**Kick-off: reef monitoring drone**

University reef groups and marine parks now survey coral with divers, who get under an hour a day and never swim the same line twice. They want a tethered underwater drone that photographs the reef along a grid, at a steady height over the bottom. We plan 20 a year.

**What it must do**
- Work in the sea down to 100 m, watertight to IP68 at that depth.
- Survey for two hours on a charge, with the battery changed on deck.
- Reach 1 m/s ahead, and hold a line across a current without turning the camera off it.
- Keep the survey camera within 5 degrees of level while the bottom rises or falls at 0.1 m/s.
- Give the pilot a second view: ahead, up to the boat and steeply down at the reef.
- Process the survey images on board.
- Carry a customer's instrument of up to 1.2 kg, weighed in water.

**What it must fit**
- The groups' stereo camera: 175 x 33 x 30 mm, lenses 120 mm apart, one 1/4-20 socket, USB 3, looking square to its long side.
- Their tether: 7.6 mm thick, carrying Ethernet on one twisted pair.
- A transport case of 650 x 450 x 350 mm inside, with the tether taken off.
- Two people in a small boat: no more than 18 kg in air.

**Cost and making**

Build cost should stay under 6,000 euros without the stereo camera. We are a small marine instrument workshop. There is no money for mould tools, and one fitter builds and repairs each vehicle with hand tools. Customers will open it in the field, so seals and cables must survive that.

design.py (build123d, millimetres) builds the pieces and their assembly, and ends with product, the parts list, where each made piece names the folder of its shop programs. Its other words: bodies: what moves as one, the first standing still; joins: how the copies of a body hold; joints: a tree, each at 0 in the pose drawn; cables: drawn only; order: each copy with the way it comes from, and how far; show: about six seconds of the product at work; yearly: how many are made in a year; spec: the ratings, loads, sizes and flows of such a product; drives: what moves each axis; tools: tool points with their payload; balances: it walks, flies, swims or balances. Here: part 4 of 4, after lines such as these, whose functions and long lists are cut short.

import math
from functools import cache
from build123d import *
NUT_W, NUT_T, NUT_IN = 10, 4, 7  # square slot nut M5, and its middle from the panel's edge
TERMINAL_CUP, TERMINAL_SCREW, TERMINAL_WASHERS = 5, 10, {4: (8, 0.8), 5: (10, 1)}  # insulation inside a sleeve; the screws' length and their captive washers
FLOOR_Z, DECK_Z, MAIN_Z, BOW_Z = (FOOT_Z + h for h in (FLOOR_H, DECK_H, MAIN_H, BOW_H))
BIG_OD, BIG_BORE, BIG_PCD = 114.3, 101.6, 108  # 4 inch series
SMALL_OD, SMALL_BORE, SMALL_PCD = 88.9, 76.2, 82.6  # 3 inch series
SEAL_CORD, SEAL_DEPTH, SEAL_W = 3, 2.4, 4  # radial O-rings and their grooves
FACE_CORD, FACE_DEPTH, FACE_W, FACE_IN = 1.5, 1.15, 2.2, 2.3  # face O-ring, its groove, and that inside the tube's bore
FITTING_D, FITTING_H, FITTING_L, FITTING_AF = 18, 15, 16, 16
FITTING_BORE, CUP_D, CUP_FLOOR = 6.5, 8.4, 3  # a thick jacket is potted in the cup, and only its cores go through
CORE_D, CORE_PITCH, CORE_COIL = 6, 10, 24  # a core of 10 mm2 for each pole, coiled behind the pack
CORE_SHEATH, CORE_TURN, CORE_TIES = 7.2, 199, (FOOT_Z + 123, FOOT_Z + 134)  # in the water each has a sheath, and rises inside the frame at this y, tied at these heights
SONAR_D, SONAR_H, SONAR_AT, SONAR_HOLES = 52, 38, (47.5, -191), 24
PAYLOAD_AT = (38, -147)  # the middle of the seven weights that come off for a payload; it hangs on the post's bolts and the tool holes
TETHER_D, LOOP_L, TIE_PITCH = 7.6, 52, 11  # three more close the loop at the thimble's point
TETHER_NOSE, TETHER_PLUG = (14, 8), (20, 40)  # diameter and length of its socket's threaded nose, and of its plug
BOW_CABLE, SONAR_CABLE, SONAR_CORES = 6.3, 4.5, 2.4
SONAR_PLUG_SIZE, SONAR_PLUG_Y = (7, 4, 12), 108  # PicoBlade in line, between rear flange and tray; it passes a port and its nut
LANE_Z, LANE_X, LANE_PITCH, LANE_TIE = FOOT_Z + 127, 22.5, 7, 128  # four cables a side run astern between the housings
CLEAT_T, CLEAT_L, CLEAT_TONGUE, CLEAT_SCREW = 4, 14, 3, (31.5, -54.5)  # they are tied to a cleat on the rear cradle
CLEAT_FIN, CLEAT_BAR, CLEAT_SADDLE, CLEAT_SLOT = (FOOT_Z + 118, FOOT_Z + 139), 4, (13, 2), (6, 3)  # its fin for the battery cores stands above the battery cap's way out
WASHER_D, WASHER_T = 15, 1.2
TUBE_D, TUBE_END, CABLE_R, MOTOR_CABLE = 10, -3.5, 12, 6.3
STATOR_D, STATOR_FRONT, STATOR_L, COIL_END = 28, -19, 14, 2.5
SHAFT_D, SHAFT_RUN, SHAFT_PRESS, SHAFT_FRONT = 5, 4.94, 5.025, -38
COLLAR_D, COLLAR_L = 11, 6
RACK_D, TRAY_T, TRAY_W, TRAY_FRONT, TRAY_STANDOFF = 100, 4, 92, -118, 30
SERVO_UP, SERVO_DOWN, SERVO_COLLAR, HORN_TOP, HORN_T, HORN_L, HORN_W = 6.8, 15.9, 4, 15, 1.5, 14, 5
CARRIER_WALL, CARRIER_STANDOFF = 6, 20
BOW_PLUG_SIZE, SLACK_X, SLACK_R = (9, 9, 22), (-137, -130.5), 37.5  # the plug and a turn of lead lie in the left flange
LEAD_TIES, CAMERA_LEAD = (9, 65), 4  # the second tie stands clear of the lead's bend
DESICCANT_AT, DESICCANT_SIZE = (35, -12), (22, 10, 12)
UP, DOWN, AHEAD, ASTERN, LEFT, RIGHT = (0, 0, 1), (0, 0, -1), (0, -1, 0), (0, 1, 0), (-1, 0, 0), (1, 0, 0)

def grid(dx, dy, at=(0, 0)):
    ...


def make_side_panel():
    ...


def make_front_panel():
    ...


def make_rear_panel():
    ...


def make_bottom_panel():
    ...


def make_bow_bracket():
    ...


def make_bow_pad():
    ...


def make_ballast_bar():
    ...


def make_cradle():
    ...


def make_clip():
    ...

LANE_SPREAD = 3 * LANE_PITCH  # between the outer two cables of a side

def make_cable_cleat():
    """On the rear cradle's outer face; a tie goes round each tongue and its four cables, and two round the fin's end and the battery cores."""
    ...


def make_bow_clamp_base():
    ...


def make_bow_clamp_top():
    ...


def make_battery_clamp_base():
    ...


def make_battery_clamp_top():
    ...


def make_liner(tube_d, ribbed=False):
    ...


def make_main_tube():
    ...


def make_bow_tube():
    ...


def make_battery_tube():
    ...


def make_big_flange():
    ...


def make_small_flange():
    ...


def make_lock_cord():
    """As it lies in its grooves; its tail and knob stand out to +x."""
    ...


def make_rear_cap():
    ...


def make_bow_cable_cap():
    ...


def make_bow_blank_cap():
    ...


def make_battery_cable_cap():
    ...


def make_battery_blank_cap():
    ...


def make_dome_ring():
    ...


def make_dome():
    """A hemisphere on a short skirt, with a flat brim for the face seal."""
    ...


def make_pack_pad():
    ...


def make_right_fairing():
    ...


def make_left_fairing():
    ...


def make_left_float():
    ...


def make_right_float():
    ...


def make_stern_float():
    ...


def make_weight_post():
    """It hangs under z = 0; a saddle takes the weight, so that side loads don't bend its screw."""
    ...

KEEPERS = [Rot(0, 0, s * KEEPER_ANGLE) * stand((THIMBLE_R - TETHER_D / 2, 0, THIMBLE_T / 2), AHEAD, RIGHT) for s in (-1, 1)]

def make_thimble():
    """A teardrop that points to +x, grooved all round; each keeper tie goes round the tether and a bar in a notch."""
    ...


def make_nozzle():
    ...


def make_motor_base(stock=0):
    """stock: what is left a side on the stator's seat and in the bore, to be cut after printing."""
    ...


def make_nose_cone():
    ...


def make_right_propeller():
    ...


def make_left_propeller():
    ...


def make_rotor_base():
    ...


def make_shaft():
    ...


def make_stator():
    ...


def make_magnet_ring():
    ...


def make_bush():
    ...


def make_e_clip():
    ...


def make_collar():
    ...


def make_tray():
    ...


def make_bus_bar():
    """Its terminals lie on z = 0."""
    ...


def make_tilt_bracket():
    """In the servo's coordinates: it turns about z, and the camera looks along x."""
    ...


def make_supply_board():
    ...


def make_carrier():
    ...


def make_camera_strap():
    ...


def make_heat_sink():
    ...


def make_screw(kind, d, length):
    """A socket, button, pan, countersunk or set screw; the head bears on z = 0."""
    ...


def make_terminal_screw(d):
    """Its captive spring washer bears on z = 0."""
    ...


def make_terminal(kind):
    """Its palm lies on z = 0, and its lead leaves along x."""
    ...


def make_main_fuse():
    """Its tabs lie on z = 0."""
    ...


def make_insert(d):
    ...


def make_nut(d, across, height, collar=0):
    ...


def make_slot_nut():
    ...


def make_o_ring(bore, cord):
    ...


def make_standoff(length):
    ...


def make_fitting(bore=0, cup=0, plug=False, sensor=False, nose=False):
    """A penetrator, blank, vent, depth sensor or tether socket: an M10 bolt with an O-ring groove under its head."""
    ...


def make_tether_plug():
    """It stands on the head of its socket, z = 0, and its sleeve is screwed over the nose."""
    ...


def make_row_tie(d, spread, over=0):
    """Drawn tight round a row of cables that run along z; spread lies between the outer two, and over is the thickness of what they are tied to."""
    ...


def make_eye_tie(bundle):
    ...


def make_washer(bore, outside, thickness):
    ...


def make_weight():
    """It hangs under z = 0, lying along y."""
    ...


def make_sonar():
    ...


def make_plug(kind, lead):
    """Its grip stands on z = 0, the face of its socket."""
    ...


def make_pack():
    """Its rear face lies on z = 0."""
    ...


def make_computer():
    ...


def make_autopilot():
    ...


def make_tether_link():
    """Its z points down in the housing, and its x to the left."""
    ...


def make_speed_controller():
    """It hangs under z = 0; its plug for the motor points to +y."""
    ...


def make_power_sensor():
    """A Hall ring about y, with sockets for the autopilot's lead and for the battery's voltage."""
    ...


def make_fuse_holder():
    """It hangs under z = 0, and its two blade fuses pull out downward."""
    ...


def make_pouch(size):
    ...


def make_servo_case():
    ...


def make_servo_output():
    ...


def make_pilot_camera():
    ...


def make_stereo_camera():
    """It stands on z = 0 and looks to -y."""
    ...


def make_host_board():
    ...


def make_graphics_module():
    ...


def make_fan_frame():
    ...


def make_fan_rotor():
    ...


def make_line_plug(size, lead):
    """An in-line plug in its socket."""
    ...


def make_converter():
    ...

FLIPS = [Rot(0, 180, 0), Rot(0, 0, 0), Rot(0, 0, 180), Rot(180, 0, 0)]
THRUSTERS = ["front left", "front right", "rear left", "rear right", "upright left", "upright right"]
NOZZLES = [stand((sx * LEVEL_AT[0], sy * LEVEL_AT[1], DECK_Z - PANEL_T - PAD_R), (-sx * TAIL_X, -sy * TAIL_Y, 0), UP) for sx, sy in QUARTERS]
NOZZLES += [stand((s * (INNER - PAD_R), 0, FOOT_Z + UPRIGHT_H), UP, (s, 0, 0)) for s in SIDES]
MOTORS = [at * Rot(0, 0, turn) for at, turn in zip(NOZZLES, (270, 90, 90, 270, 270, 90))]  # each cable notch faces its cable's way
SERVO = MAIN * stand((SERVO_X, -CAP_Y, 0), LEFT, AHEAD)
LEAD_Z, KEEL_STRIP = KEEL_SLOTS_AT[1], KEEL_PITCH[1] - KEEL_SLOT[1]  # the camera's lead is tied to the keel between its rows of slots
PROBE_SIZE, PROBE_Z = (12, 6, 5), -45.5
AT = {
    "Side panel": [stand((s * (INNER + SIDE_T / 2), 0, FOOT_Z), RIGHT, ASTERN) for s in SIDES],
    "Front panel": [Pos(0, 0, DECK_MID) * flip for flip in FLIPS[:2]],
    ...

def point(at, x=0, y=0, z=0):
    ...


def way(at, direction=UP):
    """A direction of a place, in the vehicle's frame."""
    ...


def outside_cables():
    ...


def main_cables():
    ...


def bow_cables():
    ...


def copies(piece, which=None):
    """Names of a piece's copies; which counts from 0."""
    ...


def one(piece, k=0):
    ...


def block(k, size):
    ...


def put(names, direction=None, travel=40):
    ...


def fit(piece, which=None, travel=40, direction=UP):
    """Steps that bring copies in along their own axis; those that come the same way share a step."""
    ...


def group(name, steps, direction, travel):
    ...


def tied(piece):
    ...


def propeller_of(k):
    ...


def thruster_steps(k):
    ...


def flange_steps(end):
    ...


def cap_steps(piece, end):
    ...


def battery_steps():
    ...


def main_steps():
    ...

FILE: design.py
def bow_steps():
    return [*flange_steps(3), *cap_steps("Bow blank cap", 3), *fit("Carrier standoff", travel=20), put("Carrier-1", LEFT, 30), *fit("Carrier screw", travel=15),
            put("Stereo camera-1", UP, 60), *fit("Camera plug", travel=10), *fit("Camera screw", travel=60), put("Camera strap-1", UP, 60), *fit("Foot screw", travel=50),
            *tied("Lead tie"), put("Converter-1", ASTERN, 60), put("Desiccant-1", AHEAD, 60), *fit("Stack insert", travel=15),
            *[put(one(piece), LEFT, 30) for piece in ("Host board", "Graphics module", "Heat sink")], *fit("Stack screw", travel=50),
            put(["Fan frame-1", "Fan rotor-1"], LEFT, 20), *fit("Fan screw", travel=25),
            *fit("USB plug", [2], 15), *fit("Network plug", (2, 3), 15), *fit("Power plug", travel=15),
            put("Bow tube-1", LEFT, 330), put("Bow plug-1", LEFT, 50), *group("bow cable end", flange_steps(2) + cap_steps("Bow cable cap", 2), LEFT, 40)]


FAIRINGS = ["Left fairing-1", "Right fairing-1", "Right fairing-2", "Left fairing-2"]
FLOATS = [name.replace("fairing", "float") for name in FAIRINGS]


def deck_steps(end):
    """The front (0) or rear (1) cradle with its two panels, thrusters and fairings."""
    steps = [put(one("Cradle", end))]
    for k in block(end, 2):
        steps += [put(one("Rear panel" if end else "Front panel", k % 2), UP, 20), put(copies("Slot nut", block(k + 2, 2)), way(FLIPS[k]), 20), *fit("Cradle screw", block(k, 2), 30),
                  *group(f"{THRUSTERS[k]} thruster", thruster_steps(k), DOWN, 120), *fit("Level screw", block(k, 4), 30),
                  *group(f"{THRUSTERS[k]} fairing", [put(FAIRINGS[k]), put(FLOATS[k], DOWN, 60)], UP, 70), *fit("Fairing screw", block(k, 4), 25)]
    return steps


def clamp_steps(k):
    return [put(one("Bow pad", k)), put(copies("Slot nut", block(k + 8, 2)), AHEAD, 20), put(one("Bow clamp base", k), AHEAD, 20),
            *fit("Seat screw", block(k, 4), 25), put(one("Bow liner", k), AHEAD, 70)]


def lined(clamp, liner, direction):
    return [put(clamp), put(liner, direction, 70)]


def order():
    bar = [put("Ballast bar-1"), put(copies("Slot nut", range(12, 16)), UP, 20), put("Sonar-1", DOWN, 20), *fit("Sonar screw", travel=25)]
    return [put("Bottom panel-1"), put(copies("Slot nut", range(4)), UP, 20), put("Weight post-1", DOWN, 20), *fit("Frame bolt", (4, 5)), *fit("Lock nut", (4, 5), 15),
            put("Battery clamp base-1", UP, 20), *fit("Seat screw", range(8, 12), 25),
            put("Battery liner-1", UP, 60), *group("battery housing", battery_steps(), UP, 100),
            *group("battery clamp", lined("Battery clamp top-1", "Battery liner-2", DOWN), UP, 60), *fit("Ear screw", range(8, 12), 25),
            put([*copies("Eye tie", (1, 2, 3)), "Sonar tie-1"], UP, 20), *fit("Tie screw", travel=20),
            put("Side panel-1", LEFT, 20), *fit("Frame screw", range(2), 30), put("Thimble-1", RIGHT, 20), *fit("Frame bolt", (2, 3)), *fit("Lock nut", (2, 3), 15),
            *group("front deck", deck_steps(0), UP, 220), *group("rear deck", deck_steps(1), UP, 220), *fit("Frame screw", range(2, 6), 30),
            put("Bow bracket-1", AHEAD, 100), *fit("Frame bolt", [0]), *fit("Lock nut", [0], 15), *group("ballast bar", bar, AHEAD, 120),
            put("Eye tie-1", LEFT, 20), *fit("Bar screw", (0, 1), 45),
            put("Side panel-2", RIGHT, 20), *fit("Frame screw", range(8, 14), 30),
            *fit("Stern float", travel=20), *fit("Bar screw", (4, 5), 45), *fit("Float washer", travel=30), *fit("Lock nut", (6, 7), 30),
            put("Bow bracket-2", AHEAD, 100), *fit("Frame bolt", [1]), *fit("Lock nut", [1], 15), *fit("Bar screw", (2, 3), 45),
            *[step for k in (4, 5) for step in group(f"{THRUSTERS[k]} thruster", thruster_steps(k), UP, 130)], *fit("Upright screw", travel=25),
            *group("main housing", main_steps(), UP, 130), *fit("Clip screw", (3, 4, 8, 9), 25), *fit("Cable cleat", travel=30), *fit("Cleat screw", travel=25),
            *[step for k in (0, 1) for step in group(f"bow seat {k + 1}", clamp_steps(k), AHEAD, 60)], *fit("Frame screw", (6, 7, 14, 15), 30),
            *group("bow housing", bow_steps(), AHEAD, 100),
            *[step for k in (0, 1) for step in group(f"bow clamp {k + 1}", lined(one("Bow clamp top", k), one("Bow liner", k + 2), ASTERN), AHEAD, 70)],
            *fit("Ear screw", range(8), 25), *fit("Weight", None, 30, DOWN), *fit("Weight screw"), *fit("Tether plug"), *tied("Tether tie"), *tied("Lane tie"), *tied("Cleat tie"), *tied("Core tie")]


def joins():
    glued = ([(one("Stator", k), one("Motor base", k)) for k in range(6)] + [(one("Magnet ring", k), one("Rotor base", k)) for k in range(6)]
             + list(zip(FLOATS, FAIRINGS)) + list(zip(copies("Pack pad"), ["Battery pack-1"] * 2 + copies("Pack pad")[1:]))
             + [(name, "Tray-1") for name in ("Autopilot-1", "Power sensor-1", "Fuse holder-1", "Leak probe-1", *copies("Speed controller"))]
             + [("Converter-1", "Carrier-1"), ("Desiccant-1", "Carrier-1")]
             + list(zip(copies("Bow liner") + copies("Battery liner"), copies("Bow clamp base") + copies("Bow clamp top") + ["Battery clamp base-1", "Battery clamp top-1"])))
    tubes = ["Main tube-1"] * 4 + ["Bow tube-1"] * 4 + ["Battery tube-1"] * 4
    flanges = [name for name in copies("Big flange") + copies("Small flange") for _ in range(2)]
    seals = copies("Big seal") + copies("Small seal")
    panels = ["Bottom panel-1"] * 2 + copies("Front panel") + copies("Rear panel") + ["Ballast bar-1"] * 2 + copies("Bow pad")
    pressed = ([(one("Shaft", k), one("Rotor base", k)) for k in range(6)] + [(one("Bush", k), one("Motor base", k // 2)) for k in range(12)]
               + [(one("Pad insert", k), one("Nozzle", k // 4)) for k in range(24)] + [(name, "Carrier-1") for name in copies("Stack insert")] + [("Fuse insert-1", "Tray-1")]
               + list(zip(seals, tubes)) + list(zip(seals, flanges)) + [(name, panels[k // 2]) for k, name in enumerate(copies("Slot nut"))])
    # 0.2 N m on the ear screws squeezes the battery liner's ribs 0.3, and the ears stay apart. The bow clamps grip over the flanges, where the tube hardly shrinks.
    clamped = [(name, "Bow tube-1") for name in copies("Bow liner")] + [(name, "Battery tube-1") for name in copies("Battery liner")]
    ties = ([(name, "Cable cleat-1") for name in copies("Cleat tie") + copies("Core tie")] + [(name, "Carrier-1") for name in copies("Lead tie")]
            + [(name, "Thimble-1") for name in copies("Tether tie")[-len(KEEPERS):]])
    return [[*pair, how] for pairs, how in ((glued, "glue"), (pressed, "press"), (clamped, "clamp"), (ties, "tie")) for pair in pairs]


# ================================================================ pieces
BLACK, ANODISED, STEEL, RED = "#14171c plastic", "#171a20 anodised aluminium", "stainless steel", "#b81e32 anodised aluminium"
ALLOY, A4 = "aluminium 6061-T6", "stainless steel 316"
MADE = {
    **dict.fromkeys(("Side panel", "Front panel", "Rear panel", "Bottom panel", "Bow bracket", "Bow pad", "Ballast bar"), ("HDPE", BLACK)),
    **dict.fromkeys(("Cradle", "Clip", "Bow clamp base", "Bow clamp top", "Battery clamp base", "Battery clamp top", "Big flange", "Small flange", "Dome ring",
                     "Rear cap", "Bow cable cap", "Bow blank cap", "Battery cable cap", "Battery blank cap", "Rotor base"), (ALLOY, ANODISED)),
    **dict.fromkeys(("Main tube", "Bow tube", "Battery tube", "Dome"), ("acrylic", "clear")),
    **dict.fromkeys(("Left fairing", "Right fairing"), ("PA12", "#0aa0f0 paint")),
    **dict.fromkeys(("Nozzle", "Motor base", "Nose cone", "Right propeller", "Left propeller", "Thimble", "Tray", "Tilt bracket", "Carrier", "Camera strap",
                     "Weight post", "Cable cleat"), ("PA12", BLACK)),
    **dict.fromkeys(("Left float", "Right float", "Stern float"), ("foam", "#d8c890 foam")),
    "Pack pad": ("foam", "dark grey foam"), "Shaft": (A4, STEEL), "Heat sink": (ALLOY, "aluminium"), "Supply board": ("FR4", "green plastic"),
    "Bus bar": ("brass C360", "brass"),
}


def unit(name, material, finish, grams, threads=()):
    return {"bought": name, "material": material, "finish": finish, "grams": grams, **({"threads": list(threads)} if threads else {})}


def thread(d, pitch, start, end, male=False):
    return {"male": male, "d": d, "pitch": pitch, "from": list(start), "to": list(end)}


def standard(name, material=A4, finish=STEEL):
    return {"bought": name, "material": material, "finish": finish}


def nylon_tie(name, grams):
    return {**unit(name, "pa66", BLACK, grams), "flexible": True}


def seal(bore, cord):
    return standard(f"ORING {bore:g}x{cord:g}", "rubber NBR", "black rubber")


BIG_SEAL, SMALL_SEAL, BIG_FACE_SEAL, SMALL_FACE_SEAL, PORT_SEAL = 97, 72, 95, 70, 10.5  # bores of the O-rings: the radial ones are stretched under 1%
M10_BOLT = [thread(10, 1.5, (0, 0, 0), (0, 0, -FITTING_L), True)]
MOTOR = "frameless brushless outrunner motor 2814, 490 KV, 9 slots 12 poles, epoxy sealed, 16 V 24 A"
FAN_NAME = "axial fan 40 x 40 x 10, 12 V, 11 m3/h"
SERVO_NAME = "micro servo with short horn, 13 g, metal gears, 5 V, 0.18 N m"
# Screws in metal are set with threadlocker, those of the rotors above all; the cap screws are greased instead, since it crazes acrylic.
BOUGHT = {
    "Frame screw": standard("ISO7380 M5x20"), "Bar screw": standard("ISO7380 M5x35"), "Frame bolt": standard("ISO7380 M5x30"), "Lock nut": standard("ISO7040 M5"),
    "Slot nut": unit("square slot nut M5, 10 x 10 x 4", A4, STEEL, 2.6, [thread(5, 0.8, (0, 0, -NUT_T / 2), (0, 0, NUT_T / 2))]),
    "Cradle screw": standard("ISO7380 M4x20"), "Clip screw": standard("ISO4762 M3x16"), "Cap screw": standard("ISO4762 M3x12"), "Ear screw": standard("ISO4762 M3x12"),
    "Seat screw": standard("ISO4762 M4x14"), "Fairing screw": standard("TAPPING 2.9x22"), "Level screw": standard("ISO7380 M3x18"), "Upright screw": standard("ISO7380 M3x16"),
    "Arm screw": standard("WOOD 2.5x12"), "Nose screw": standard("TAPPING 2.9x13"), "Set screw": standard("ISO4026 M3x3"), "Propeller screw": standard("ISO7380 M3x6"),
    "Tray screw": standard("ISO4762 M3x16"), "Carrier screw": standard("ISO4762 M3x12"), "Fan screw": standard("ISO4762 M3x16"),
    "Servo screw": standard("TAPPING 2.2x9.5"), "Foot screw": standard("TAPPING 2.9x9.5"),
    "Small screw": standard("TAPPING 2.2x6.5"), "Board screw": standard("TAPPING 2.9x8"), "Horn screw": standard("ISO4762 M2x8"),
    "Stack screw": standard("ISO4762 M3x30"), "Sonar screw": standard("ISO7380 M3x18"), "Weight screw": standard("TAPPING 4.2x32"),
    "Cleat screw": standard("ISO4762 M3x12"), "Tie screw": standard("ISO7380 M4x8"), "Bus screw": standard("TAPPING 2.9x16"),
    **{name: unit(f"terminal screw M{d} x {TERMINAL_SCREW} with captive spring washer", A4, STEEL, grams, [thread(d, pitch, (0, 0, 0), (0, 0, TERMINAL_WASHERS[d][1] - TERMINAL_SCREW), True)])
       for name, d, pitch, grams in (("Terminal screw", 4, 0.7, 1.7), ("Feed screw", 5, 0.8, 2.9))},
    "Pad insert": standard("INSERT M3x6", "brass C360", "brass"), "Stack insert": standard("INSERT M3x6", "brass C360", "brass"), "Fuse insert": standard("INSERT M5x8", "brass C360", "brass"),
    "Camera screw": unit("camera screw 1/4-20 x 3/8", A4, STEEL, 4, [thread(6.35, 1.27, (0, 0, 0), (0, 0, -9.5), True)]),
    **{name: unit(f"brass spacer bolt M3, {length} long", "brass C360", "brass", round(0.22 * length, 1),
                  [thread(3, 0.5, (0, 0, 0), (0, 0, -6), True), thread(3, 0.5, (0, 0, length), (0, 0, length - 7))])
       for name, length in (("Tray standoff", TRAY_STANDOFF), ("Carrier standoff", CARRIER_STANDOFF))},
    "Big seal": seal(BIG_SEAL, SEAL_CORD), "Small seal": seal(SMALL_SEAL, SEAL_CORD), "Big face seal": seal(BIG_FACE_SEAL, FACE_CORD),
    "Small face seal": seal(SMALL_FACE_SEAL, FACE_CORD), "Port seal": seal(PORT_SEAL, FACE_CORD),
    **dict.fromkeys(("Lane tie", "Cleat tie", "Lead tie"), nylon_tie("black UV-stabilised nylon tie, 4.8 wide, drawn flat round a row of cables", 0.7)),
    **dict.fromkeys(("Tether tie", "Core tie"), nylon_tie("black UV-stabilised releasable nylon tie, 4.8 wide, drawn flat round a row of cables", 0.7)),
    **dict.fromkeys(("Eye tie", "Sonar tie"), nylon_tie("black UV-stabilised nylon tie, 4.8 wide, with an M5 screw eye, closed on one cable", 0.8)),
    "Float washer": unit("large washer ISO7093 M5, 15 x 1.2", A4, STEEL, 1.5),
    "Lock cord": unit("nylon locking cord 2 mm with a knob, cut to 260", "pa66", "white plastic", 1),
    "Bow liner": unit("self-adhesive neoprene strip 32 x 1, cut to 174", "rubber CR", "black rubber", 7),
    "Battery liner": unit("self-adhesive ribbed neoprene strip 32 x 2, 50 Shore A, cut to 134", "rubber CR", "black rubber", 7.5),
    "Penetrator": unit("potted cable gland (penetrator) M10 for 6 mm cable, 100 bar", ALLOY, RED, 11, M10_BOLT),
    "Large penetrator": unit("potted cable gland (penetrator) M10 for 8 mm cable, 100 bar", ALLOY, RED, 10, M10_BOLT),
    "Blank": unit("blank penetrator M10", ALLOY, RED, 12, M10_BOLT), "Vent": unit("enclosure vent M10 with relief plug", ALLOY, RED, 13, M10_BOLT),
    "Depth sensor": unit("depth sensor M10, 30 bar, I2C 3.3 V", ALLOY, RED, 12, M10_BOLT),
    "Tether socket": unit("dry-mating bulkhead connector M10, 2 poles, 30 bar, with cap", ALLOY, RED, 14,
                          M10_BOLT + [thread(TETHER_NOSE[0], 1, (0, 0, FITTING_H), (0, 0, FITTING_H + TETHER_NOSE[1]), True)]),
    "Tether plug": unit("dry-mating cable plug with screwed sleeve, 2 poles, 30 bar, potted on the tether, with cap", "PA6", BLACK, 15,
                        [thread(TETHER_NOSE[0], 1, (0, 0, 0), (0, 0, TETHER_NOSE[1]))]),
    "Port nut": unit("penetrator nut M10, 14 across flats", ALLOY, RED, 1.2, [thread(10, 1.5, (0, 0, 0), (0, 0, 5))]),
    "Stator": unit(MOTOR, "electrical steel and copper in epoxy", "#25282c plastic", 52), "Magnet ring": unit(MOTOR, "coated steel and NdFeB", "blackened steel", 37),
    "Bush": unit("flanged plain bush 5 x 7 x 5, flange 11, of a bearing plastic for running under water", "PPS with fibres and solid lubricant", "#8a8d90 plastic", 0.3),
    "Shaft clip": standard("DIN6799 4"),
    "Collar": unit("shaft collar 5 x 11 x 6, M3", A4, STEEL, 3.3, [thread(3, 0.5, (COLLAR_D / 2, 0, 0), (SHAFT_D / 2, 0, 0))]),
    "Battery pack": unit("lithium-ion battery pack 14.8 V 18 Ah, 90 A (132 A for 10 s), with protection circuit and thermistor", "cells in shrink sleeve", "#2456a8 plastic", 1150),
    "Battery plug": unit("keyed two-pole battery plug 150 A, 8 mm pins, angled, anti-spark", "PA6", "#e0b020 plastic", 35),
    "USB plug": unit("USB A plug, moulded on its lead", "PVC", BLACK, 5), "Angled plug": unit("USB micro-B plug, angled, moulded on its lead", "PVC", BLACK, 2),
    "Camera plug": unit("USB 3 micro-B plug, moulded on its lead", "PVC", BLACK, 4), "Network plug": unit("RJ45 plug with a short boot", "PC", "blue plastic", 3),
    "Sonar adapter": unit("USB to serial converter 5 V, moulded in a USB A plug on its own lead", "ABS", BLACK, 6),
    "Sonar plug": unit("keyed in-line plug and socket PicoBlade, 4 poles, 1 A, crimp contacts", "pa66", "white plastic", 0.3),
    "Power plug": unit("keyed latching plug Mini-Fit Jr, 2 poles, 9 A, crimp contacts", "pa66", "white plastic", 1),
    "Computer": unit("single-board computer 5 V 5 W, Raspberry Pi 3 form", "FR4", "green plastic", 45),
    "Autopilot": unit("autopilot 5 V 1.5 W with gyroscopes, accelerometers, compass and barometer", "ABS", "#2a2c30 plastic", 38),
    "Tether link": unit("two-wire Ethernet tether interface with switch, 7 to 28 V 2 W", "FR4", "blue plastic", 40),
    "Speed controller": unit("brushless speed controller 30 A, 7 to 26 V, reversing", "FR4", "#2a62c8 plastic", 16),
    "Main fuse": unit("bolt-down MIDI fuse 100 A 32 V, M5", "tinned copper and PA", "#2a62c8 plastic", 4),
    "Ring terminal": unit("insulated ring terminal M4 for 1.5 to 2.5 mm2", "tinned copper", "blue plastic", 0.8),
    "Cable lug": unit("tubular cable lug M5 for 10 mm2, with heat-shrink sleeve", "tinned copper", "tin", 4),
    "Power sensor": unit("through-hole Hall current sensor 200 A with voltage divider, 5 V", "PBT", "#202226 plastic", 14),
    "Fuse holder": unit("fuse holder with three outlets and two mini blade fuses, 3 A and 5 A, 32 V", "PA6", "#202226 plastic", 10),
    "Leak probe": unit("sponge leak probe", "cellulose", "white plastic", 0.5),
    "Servo case": unit(SERVO_NAME, "pa6, glass-filled", "#2448c8 plastic", 12.7),
    "Servo output": unit(SERVO_NAME, "brass", "white plastic", 1.1, [thread(2, 0.4, (0, 0, HORN_TOP), (0, 0, HORN_TOP - 5.8))]),
    "Pilot camera": unit("USB camera module 1080p with wide-angle lens, 5 V 1 W", "FR4", "#1a1c20 plastic", 9),
    "Stereo camera": unit("stereo camera, 120 mm base, USB 3, 5 V 2 W", ALLOY, "#444b58 paint", 159, [thread(6.35, 1.27, (0, 0, 0), (0, 0, 7))]),
    "Host board": unit("carrier board for a graphics module, 12 V, with upright USB 3, RJ45 and power sockets", "FR4", "#1c2a3a plastic", 41),
    "Graphics module": unit("graphics computer module 87 x 50, 12 V 7.5 W", ALLOY, "#a9bcb4 paint", 88),
    "Converter": unit("DC converter 12 V 3 A with two-wire Ethernet coupler", "ABS", "#202226 plastic", 60),
    "Fan frame": unit(FAN_NAME, "pbt, glass-filled", BLACK, 9.9),
    "Fan rotor": unit(FAN_NAME, "pbt, glass-filled, on a steel ring magnet", "dark grey plastic", 6.8),
    "Bow plug": unit("keyed in-line plug and socket, 4 poles, 5 A", "PA6", BLACK, 3),
    "Desiccant": unit("silica gel sachet 2 g", "paper", "#8792a6 plastic", 2),
    "Sonar": unit("echo sounder 115 kHz, 5 V 0.5 W, 300 m", ALLOY, ANODISED, 135, [thread(3, 0.5, (x, y, 0), (x, y, -8)) for x, y in grid(SONAR_HOLES, SONAR_HOLES)]),
    "Weight": unit("coated lead ballast weight 190 g", "lead", "#5d6670 paint", 190),
}


def rotor_of(k):
    return [one(piece, k) for piece in ("Rotor base", "Shaft", "Shaft clip", "Magnet ring", "Collar", "Set screw")] + [propeller_of(k)] + copies("Propeller screw", block(k, 2))


def spin(*turns):
    return {f"{name} thruster": 360 * n for name, n in zip(THRUSTERS, turns)}


def placed(name, piece):
    return [at * piece for at in AT[name]]


if __name__ == "__main__":
    assembly = Compound(children=[
        *placed("Side panel", make_side_panel()),  # Side panel
        *placed("Front panel", make_front_panel()),  # Front panel
        *placed("Rear panel", make_rear_panel()),  # Rear panel
        *placed("Bottom panel", make_bottom_panel()),  # Bottom panel
        *placed("Bow bracket", make_bow_bracket()),  # Bow bracket
        *placed("Bow pad", make_bow_pad()),  # Bow pad
        *placed("Ballast bar", make_ballast_bar()),  # Ballast bar
        *placed("Slot nut", make_slot_nut()),  # Slot nut
        *placed("Frame screw", make_screw("button", 5, 20)),  # Frame screw
        *placed("Bar screw", make_screw("button", 5, 35)),  # Bar screw
        *placed("Frame bolt", make_screw("button", 5, 30)),  # Frame bolt
        *placed("Lock nut", make_nut(5, 8, 4.7, 1.5)),  # Lock nut
        *placed("Thimble", make_thimble()),  # Thimble
        *placed("Tether tie", make_row_tie(TETHER_D, TETHER_D)),  # Tether tie
        *placed("Lane tie", make_row_tie(MOTOR_CABLE, 2 * LANE_PITCH)),  # Lane tie
        *placed("Cable cleat", make_cable_cleat()),  # Cable cleat
        *placed("Cleat screw", make_screw("socket", 3, 12)),  # Cleat screw
        *placed("Cleat tie", make_row_tie(MOTOR_CABLE, LANE_SPREAD, CLEAT_TONGUE)),  # Cleat tie
        *placed("Core tie", make_row_tie(CORE_SHEATH, CORE_SHEATH, CLEAT_BAR)),  # Core tie
        *placed("Eye tie", make_eye_tie(BOW_CABLE)),  # Eye tie
        *placed("Sonar tie", make_eye_tie(SONAR_CABLE)),  # Sonar tie
        *placed("Tie screw", make_screw("button", 4, 8)),  # Tie screw
        *placed("Cradle", make_cradle()),  # Cradle
        *placed("Cradle screw", make_screw("button", 4, 20)),  # Cradle screw
        *placed("Clip", make_clip()),  # Clip
        *placed("Clip screw", make_screw("socket", 3, 16)),  # Clip screw
        *placed("Left fairing", make_left_fairing()),  # Left fairing
        *placed("Right fairing", make_right_fairing()),  # Right fairing
        *placed("Left float", make_left_float()),  # Left float
        *placed("Right float", make_right_float()),  # Right float
        *placed("Stern float", make_stern_float()),  # Stern float
        *placed("Float washer", make_washer(5.3, WASHER_D, WASHER_T)),  # Float washer
        *placed("Fairing screw", make_screw("pan", 2.9, 22)),  # Fairing screw
        *placed("Nozzle", make_nozzle()),  # Nozzle
        *placed("Pad insert", make_insert(3)),  # Pad insert
        *placed("Level screw", make_screw("button", 3, 18)),  # Level screw
        *placed("Upright screw", make_screw("button", 3, 16)),  # Upright screw
        *placed("Arm screw", make_screw("sunk", 2.5, 12)),  # Arm screw
        *placed("Motor base", make_motor_base()),  # Motor base
        *placed("Nose cone", make_nose_cone()),  # Nose cone
        *placed("Stator", make_stator()),  # Stator
        *placed("Magnet ring", make_magnet_ring()),  # Magnet ring
        *placed("Rotor base", make_rotor_base()),  # Rotor base

        *placed("Shaft", make_shaft()),  # Shaft
        *placed("Shaft clip", make_e_clip()),  # Shaft clip
        *placed("Nose screw", make_screw("pan", 2.9, 13)),  # Nose screw
        *placed("Bush", make_bush()),  # Bush
        *placed("Collar", make_collar()),  # Collar
        *placed("Set screw", make_screw("set", 3, 3)),  # Set screw
        *placed("Right propeller", make_right_propeller()),  # Right propeller
        *placed("Left propeller", make_left_propeller()),  # Left propeller
        *placed("Propeller screw", make_screw("button", 3, 6)),  # Propeller screw
        *placed("Main tube", make_main_tube()),  # Main tube
        *placed("Bow tube", make_bow_tube()),  # Bow tube
        *placed("Battery tube", make_battery_tube()),  # Battery tube
        *placed("Big flange", make_big_flange()),  # Big flange
        *placed("Small flange", make_small_flange()),  # Small flange
        *placed("Big seal", make_o_ring(BIG_SEAL, SEAL_CORD)),  # Big seal
        *placed("Small seal", make_o_ring(SMALL_SEAL, SEAL_CORD)),  # Small seal
        *placed("Big face seal", make_o_ring(BIG_FACE_SEAL, FACE_CORD)),  # Big face seal
        *placed("Small face seal", make_o_ring(SMALL_FACE_SEAL, FACE_CORD)),  # Small face seal
        *placed("Lock cord", make_lock_cord()),  # Lock cord
        *placed("Dome", make_dome()),  # Dome
        *placed("Dome ring", make_dome_ring()),  # Dome ring
        *placed("Rear cap", make_rear_cap()),  # Rear cap
        *placed("Bow cable cap", make_bow_cable_cap()),  # Bow cable cap
        *placed("Bow blank cap", make_bow_blank_cap()),  # Bow blank cap
        *placed("Battery blank cap", make_battery_blank_cap()),  # Battery blank cap
        *placed("Battery cable cap", make_battery_cable_cap()),  # Battery cable cap
        *placed("Cap screw", make_screw("socket", 3, 12)),  # Cap screw
        *placed("Penetrator", make_fitting(bore=FITTING_BORE)),  # Penetrator
        *placed("Large penetrator", make_fitting(bore=FITTING_BORE, cup=CUP_D)),  # Large penetrator
        *placed("Vent", make_fitting(plug=True)),  # Vent
        *placed("Depth sensor", make_fitting(sensor=True)),  # Depth sensor
        *placed("Blank", make_fitting()),  # Blank
        *placed("Tether socket", make_fitting(nose=True)),  # Tether socket
        *placed("Tether plug", make_tether_plug()),  # Tether plug
        *placed("Port seal", make_o_ring(PORT_SEAL, FACE_CORD)),  # Port seal
        *placed("Port nut", make_nut(10, 14, 5)),  # Port nut
        *placed("Bow clamp base", make_bow_clamp_base()),  # Bow clamp base
        *placed("Bow clamp top", make_bow_clamp_top()),  # Bow clamp top
        *placed("Bow liner", make_liner(BIG_OD)),  # Bow liner
        *placed("Battery clamp base", make_battery_clamp_base()),  # Battery clamp base
        *placed("Battery clamp top", make_battery_clamp_top()),  # Battery clamp top
        *placed("Battery liner", make_liner(SMALL_OD, ribbed=True)),  # Battery liner
        *placed("Ear screw", make_screw("socket", 3, 12)),  # Ear screw
        *placed("Seat screw", make_screw("socket", 4, 14)),  # Seat screw
        *placed("Battery pack", make_pack()),  # Battery pack
        *placed("Battery plug", make_plug("Battery plug", CORE_D)),  # Battery plug
        *placed("Pack pad", make_pack_pad()),  # Pack pad
        *placed("Tray standoff", make_standoff(TRAY_STANDOFF)),  # Tray standoff
        *placed("Tray screw", make_screw("socket", 3, 16)),  # Tray screw
        *placed("Carrier screw", make_screw("socket", 3, 12)),  # Carrier screw
        *placed("Tray", make_tray()),  # Tray
        *placed("Computer", make_computer()),  # Computer
        *placed("Autopilot", make_autopilot()),  # Autopilot
        *placed("Tether link", make_tether_link()),  # Tether link
        *placed("USB plug", make_plug("USB plug", CAMERA_LEAD)),  # USB plug
        *placed("Sonar adapter", make_plug("Sonar adapter", SONAR_CORES)),  # Sonar adapter
        *placed("Sonar plug", make_line_plug(SONAR_PLUG_SIZE, SONAR_CORES)),  # Sonar plug
        *placed("Angled plug", make_plug("Angled plug", 3)),  # Angled plug
        *placed("Network plug", make_plug("Network plug", 3.6)),  # Network plug
        *placed("Supply board", make_supply_board()),  # Supply board
        *placed("Speed controller", make_speed_controller()),  # Speed controller
        *placed("Bus bar", make_bus_bar()),  # Bus bar
        *placed("Bus screw", make_screw("pan", 2.9, 16)),  # Bus screw
        *placed("Fuse insert", make_insert(5)),  # Fuse insert
        *placed("Main fuse", make_main_fuse()),  # Main fuse
        *placed("Ring terminal", make_terminal("Ring terminal")),  # Ring terminal
        *placed("Cable lug", make_terminal("Cable lug")),  # Cable lug
        *placed("Terminal screw", make_terminal_screw(4)),  # Terminal screw
        *placed("Feed screw", make_terminal_screw(5)),  # Feed screw
        *placed("Power sensor", make_power_sensor()),  # Power sensor
        *placed("Fuse holder", make_fuse_holder()),  # Fuse holder
        *placed("Leak probe", make_pouch(PROBE_SIZE)),  # Leak probe
        *placed("Small screw", make_screw("pan", 2.2, 6.5)),  # Small screw
        *placed("Board screw", make_screw("pan", 2.9, 8)),  # Board screw
        *placed("Foot screw", make_screw("pan", 2.9, 9.5)),  # Foot screw
        *placed("Servo screw", make_screw("pan", 2.2, 9.5)),  # Servo screw
        *placed("Servo case", make_servo_case()),  # Servo case
        *placed("Servo output", make_servo_output()),  # Servo output
        *placed("Tilt bracket", make_tilt_bracket()),  # Tilt bracket
        *placed("Pilot camera", make_pilot_camera()),  # Pilot camera
        *placed("Horn screw", make_screw("socket", 2, 8)),  # Horn screw
        *placed("Carrier standoff", make_standoff(CARRIER_STANDOFF)),  # Carrier standoff
        *placed("Carrier", make_carrier()),  # Carrier
        *placed("Stereo camera", make_stereo_camera()),  # Stereo camera
        *placed("Camera plug", make_plug("Camera plug", CAMERA_LEAD)),  # Camera plug
        *placed("Lead tie", make_row_tie(CAMERA_LEAD, KEEL_STRIP, TRAY_T)),  # Lead tie
        *placed("Camera strap", make_camera_strap()),  # Camera strap
        *placed("Camera screw", make_screw("button", 6.35, 9.5)),  # Camera screw
        *placed("Stack insert", make_insert(3)),  # Stack insert
        *placed("Host board", make_host_board()),  # Host board
        *placed("Power plug", make_plug("Power plug", 3)),  # Power plug
        *placed("Graphics module", make_graphics_module()),  # Graphics module
        *placed("Heat sink", make_heat_sink()),  # Heat sink
        *placed("Stack screw", make_screw("socket", 3, 30)),  # Stack screw
        *placed("Fan frame", make_fan_frame()),  # Fan frame
        *placed("Fan rotor", make_fan_rotor()),  # Fan rotor
        *placed("Fan screw", make_screw("socket", 3, 16)),  # Fan screw
        *placed("Bow plug", make_line_plug(BOW_PLUG_SIZE, 4)),  # Bow plug
        *placed("Converter", make_converter()),  # Converter
        *placed("Desiccant", make_pouch(DESICCANT_SIZE)),  # Desiccant
        *placed("Sonar", make_sonar()),  # Sonar
        *placed("Sonar screw", make_screw("button", 3, 18)),  # Sonar screw
        *placed("Weight", make_weight()),  # Weight
        *placed("Weight screw", make_screw("pan", 4.2, 32)),  # Weight screw
        *placed("Weight post", make_weight_post()),  # Weight post
    ])

product = {
    "name": "Underwater reef monitoring drone",
    "yearly": 20,
    "pieces": {**{name: {"folder": name.lower().replace(" ", "_"), "material": material, "finish": finish} for name, (material, finish) in MADE.items()}, **BOUGHT},
    "bodies": {"frame": ["Bottom panel-1"], **{f"{name} rotor": rotor_of(k) for k, name in enumerate(THRUSTERS)},
               "pilot camera": ["Servo output-1", "Tilt bracket-1", "Horn screw-1", "Pilot camera-1", *copies("Small screw", range(4, 8))]},
    "joins": joins(),
    "joints": [*[{"name": f"{name} thruster", "type": "hinge", "on": "frame", "moves": f"{name} rotor", "at": list(point(at, z=STATOR_FRONT)), "axis": way(at)}
                 for name, at in zip(THRUSTERS, MOTORS)],
               {"name": "camera tilt", "type": "hinge", "on": "frame", "moves": "pilot camera", "at": list(point(SERVO, z=HORN_TOP - 4)), "axis": way(SERVO), "range": [-90, 90]}],
    # A thruster is driven directly: 490 KV gives 0.0195 N m an ampere, 0.47 N m at 24 A. At 3,500 rpm its propeller gives 45 to 50 N toward
    # the nose, which the rotor base puts on one bush, or 40 N toward the tail, which clip, shaft and collar put on the other. Water lubricates both.
    "drives": [*[{"joint": f"{name} thruster", "by": [one("Stator", k), one("Magnet ring", k)], "rated": 0.35, "peak": 0.47, "speed": 21000, "brake": False}
                 for k, name in enumerate(THRUSTERS)],
               {"joint": "camera tilt", "by": ["Servo case-1", "Servo output-1"], "rated": 0.06, "peak": 0.18, "speed": 300, "brake": False}],
    "tools": [{"on": "Bottom panel-1", "at": [*PAYLOAD_AT, FLOOR_Z], "payload_kg": 1.2}],  # in water, in place of all weights but the foremost two
    "balances": True,  # it swims; on deck it stands on the four feet of its side panels
    # Rails
    #   14.8 V: battery pack with its own protection (90 A, and 132 A for 10 s, which six thrusters take at the voltage that it then gives), 150 A plug,
    #     two cores of 10 mm2 with M5 lugs: plus through a 100 A bolt-down fuse and minus through the power sensor, each to a brass bar of 80 mm2 (48 at a screw).
    #     A survey takes 9 A. From the bars, each on a screw of its own: six speed controllers (24 A each at most) and the small loads. These are, through a
    #     5 A fuse, the supply board (1 A), and through a 3 A fuse the sensor's voltage lead, the tether link (0.15 A) and from its terminal the bow cable (0.9 A).
    #   5 V, 5 A: supply board to the computer (1.5 A, with pilot camera and sonar) and to the autopilot (0.3 A, and 0.8 A that it passes to the servo).
    #   12 V, 3 A: converter in the bow housing to the host board, which feeds its fan, and the stereo camera by USB.
    # Loads and sensors
    #   Each thruster: its own speed controller, three cores in one 6.3 mm cable potted at the stator, pulses from the autopilot. No brake, no encoder.
    #   Tilt servo, depth sensor, power sensor: a lead each to the autopilot. Leak probe: to the supply board, and on to the autopilot.
    #   Pilot camera and autopilot: USB to the computer. Sonar: 5 V and a serial line, by an in-line plug to the adapter in the computer's USB.
    #   Computer, tether and the bow cable's data pair: Ethernet to the tether link. Host board: a patch lead to the converter's coupler.
    #   There is no stop button: disarming, or a lost link, sets all controllers to neutral, and the battery's plug cuts the power.
    "cables": outside_cables() + main_cables() + bow_cables(),
    "order": order(),  # cables are potted into their penetrators first; lugs and plugs are crimped or soldered on after passing the cap, and no moulded plug passes one
    "show": [{"move": spin(0, 0, 0, 0, 3, -3), "seconds": 1.2, "steady": True},
             {"move": {**spin(-4, -4, -4, -4, 4, -4), "camera tilt": -80}, "seconds": 1.8},
             {"move": {**spin(-7, -1, -7, -1, 5, -5), "camera tilt": 60}, "seconds": 1.8},
             {"move": {**spin(-10, -4, -10, -4, 2, -2), "camera tilt": 0}, "seconds": 1.4}],
    # With its cables and floats of 240 kg/m3 it weighs 16.22 kg and displaces 16.37 litres: 0.15 kg of lift in fresh water, level to about 1 degree.
    # Two more weights in the keel's holes trim it for the sea. Rated to 100 m: held by its flanges, a 4 inch tube buckles at about 30 bar.
    # The bow's 11 W leave by fan, caps and tube wall, and its heat sink runs about 25 K over the water.
    "spec": {"grams": 14200,
             "volts": 14.8, "ip": 68, "run_hours": 2,
             "loads": [{"on": one("Nozzle", k), "newtons": 50, "way": way(NOZZLES[k], DOWN)} for k in (0, 4)]},  # full thrust, level and upright
}
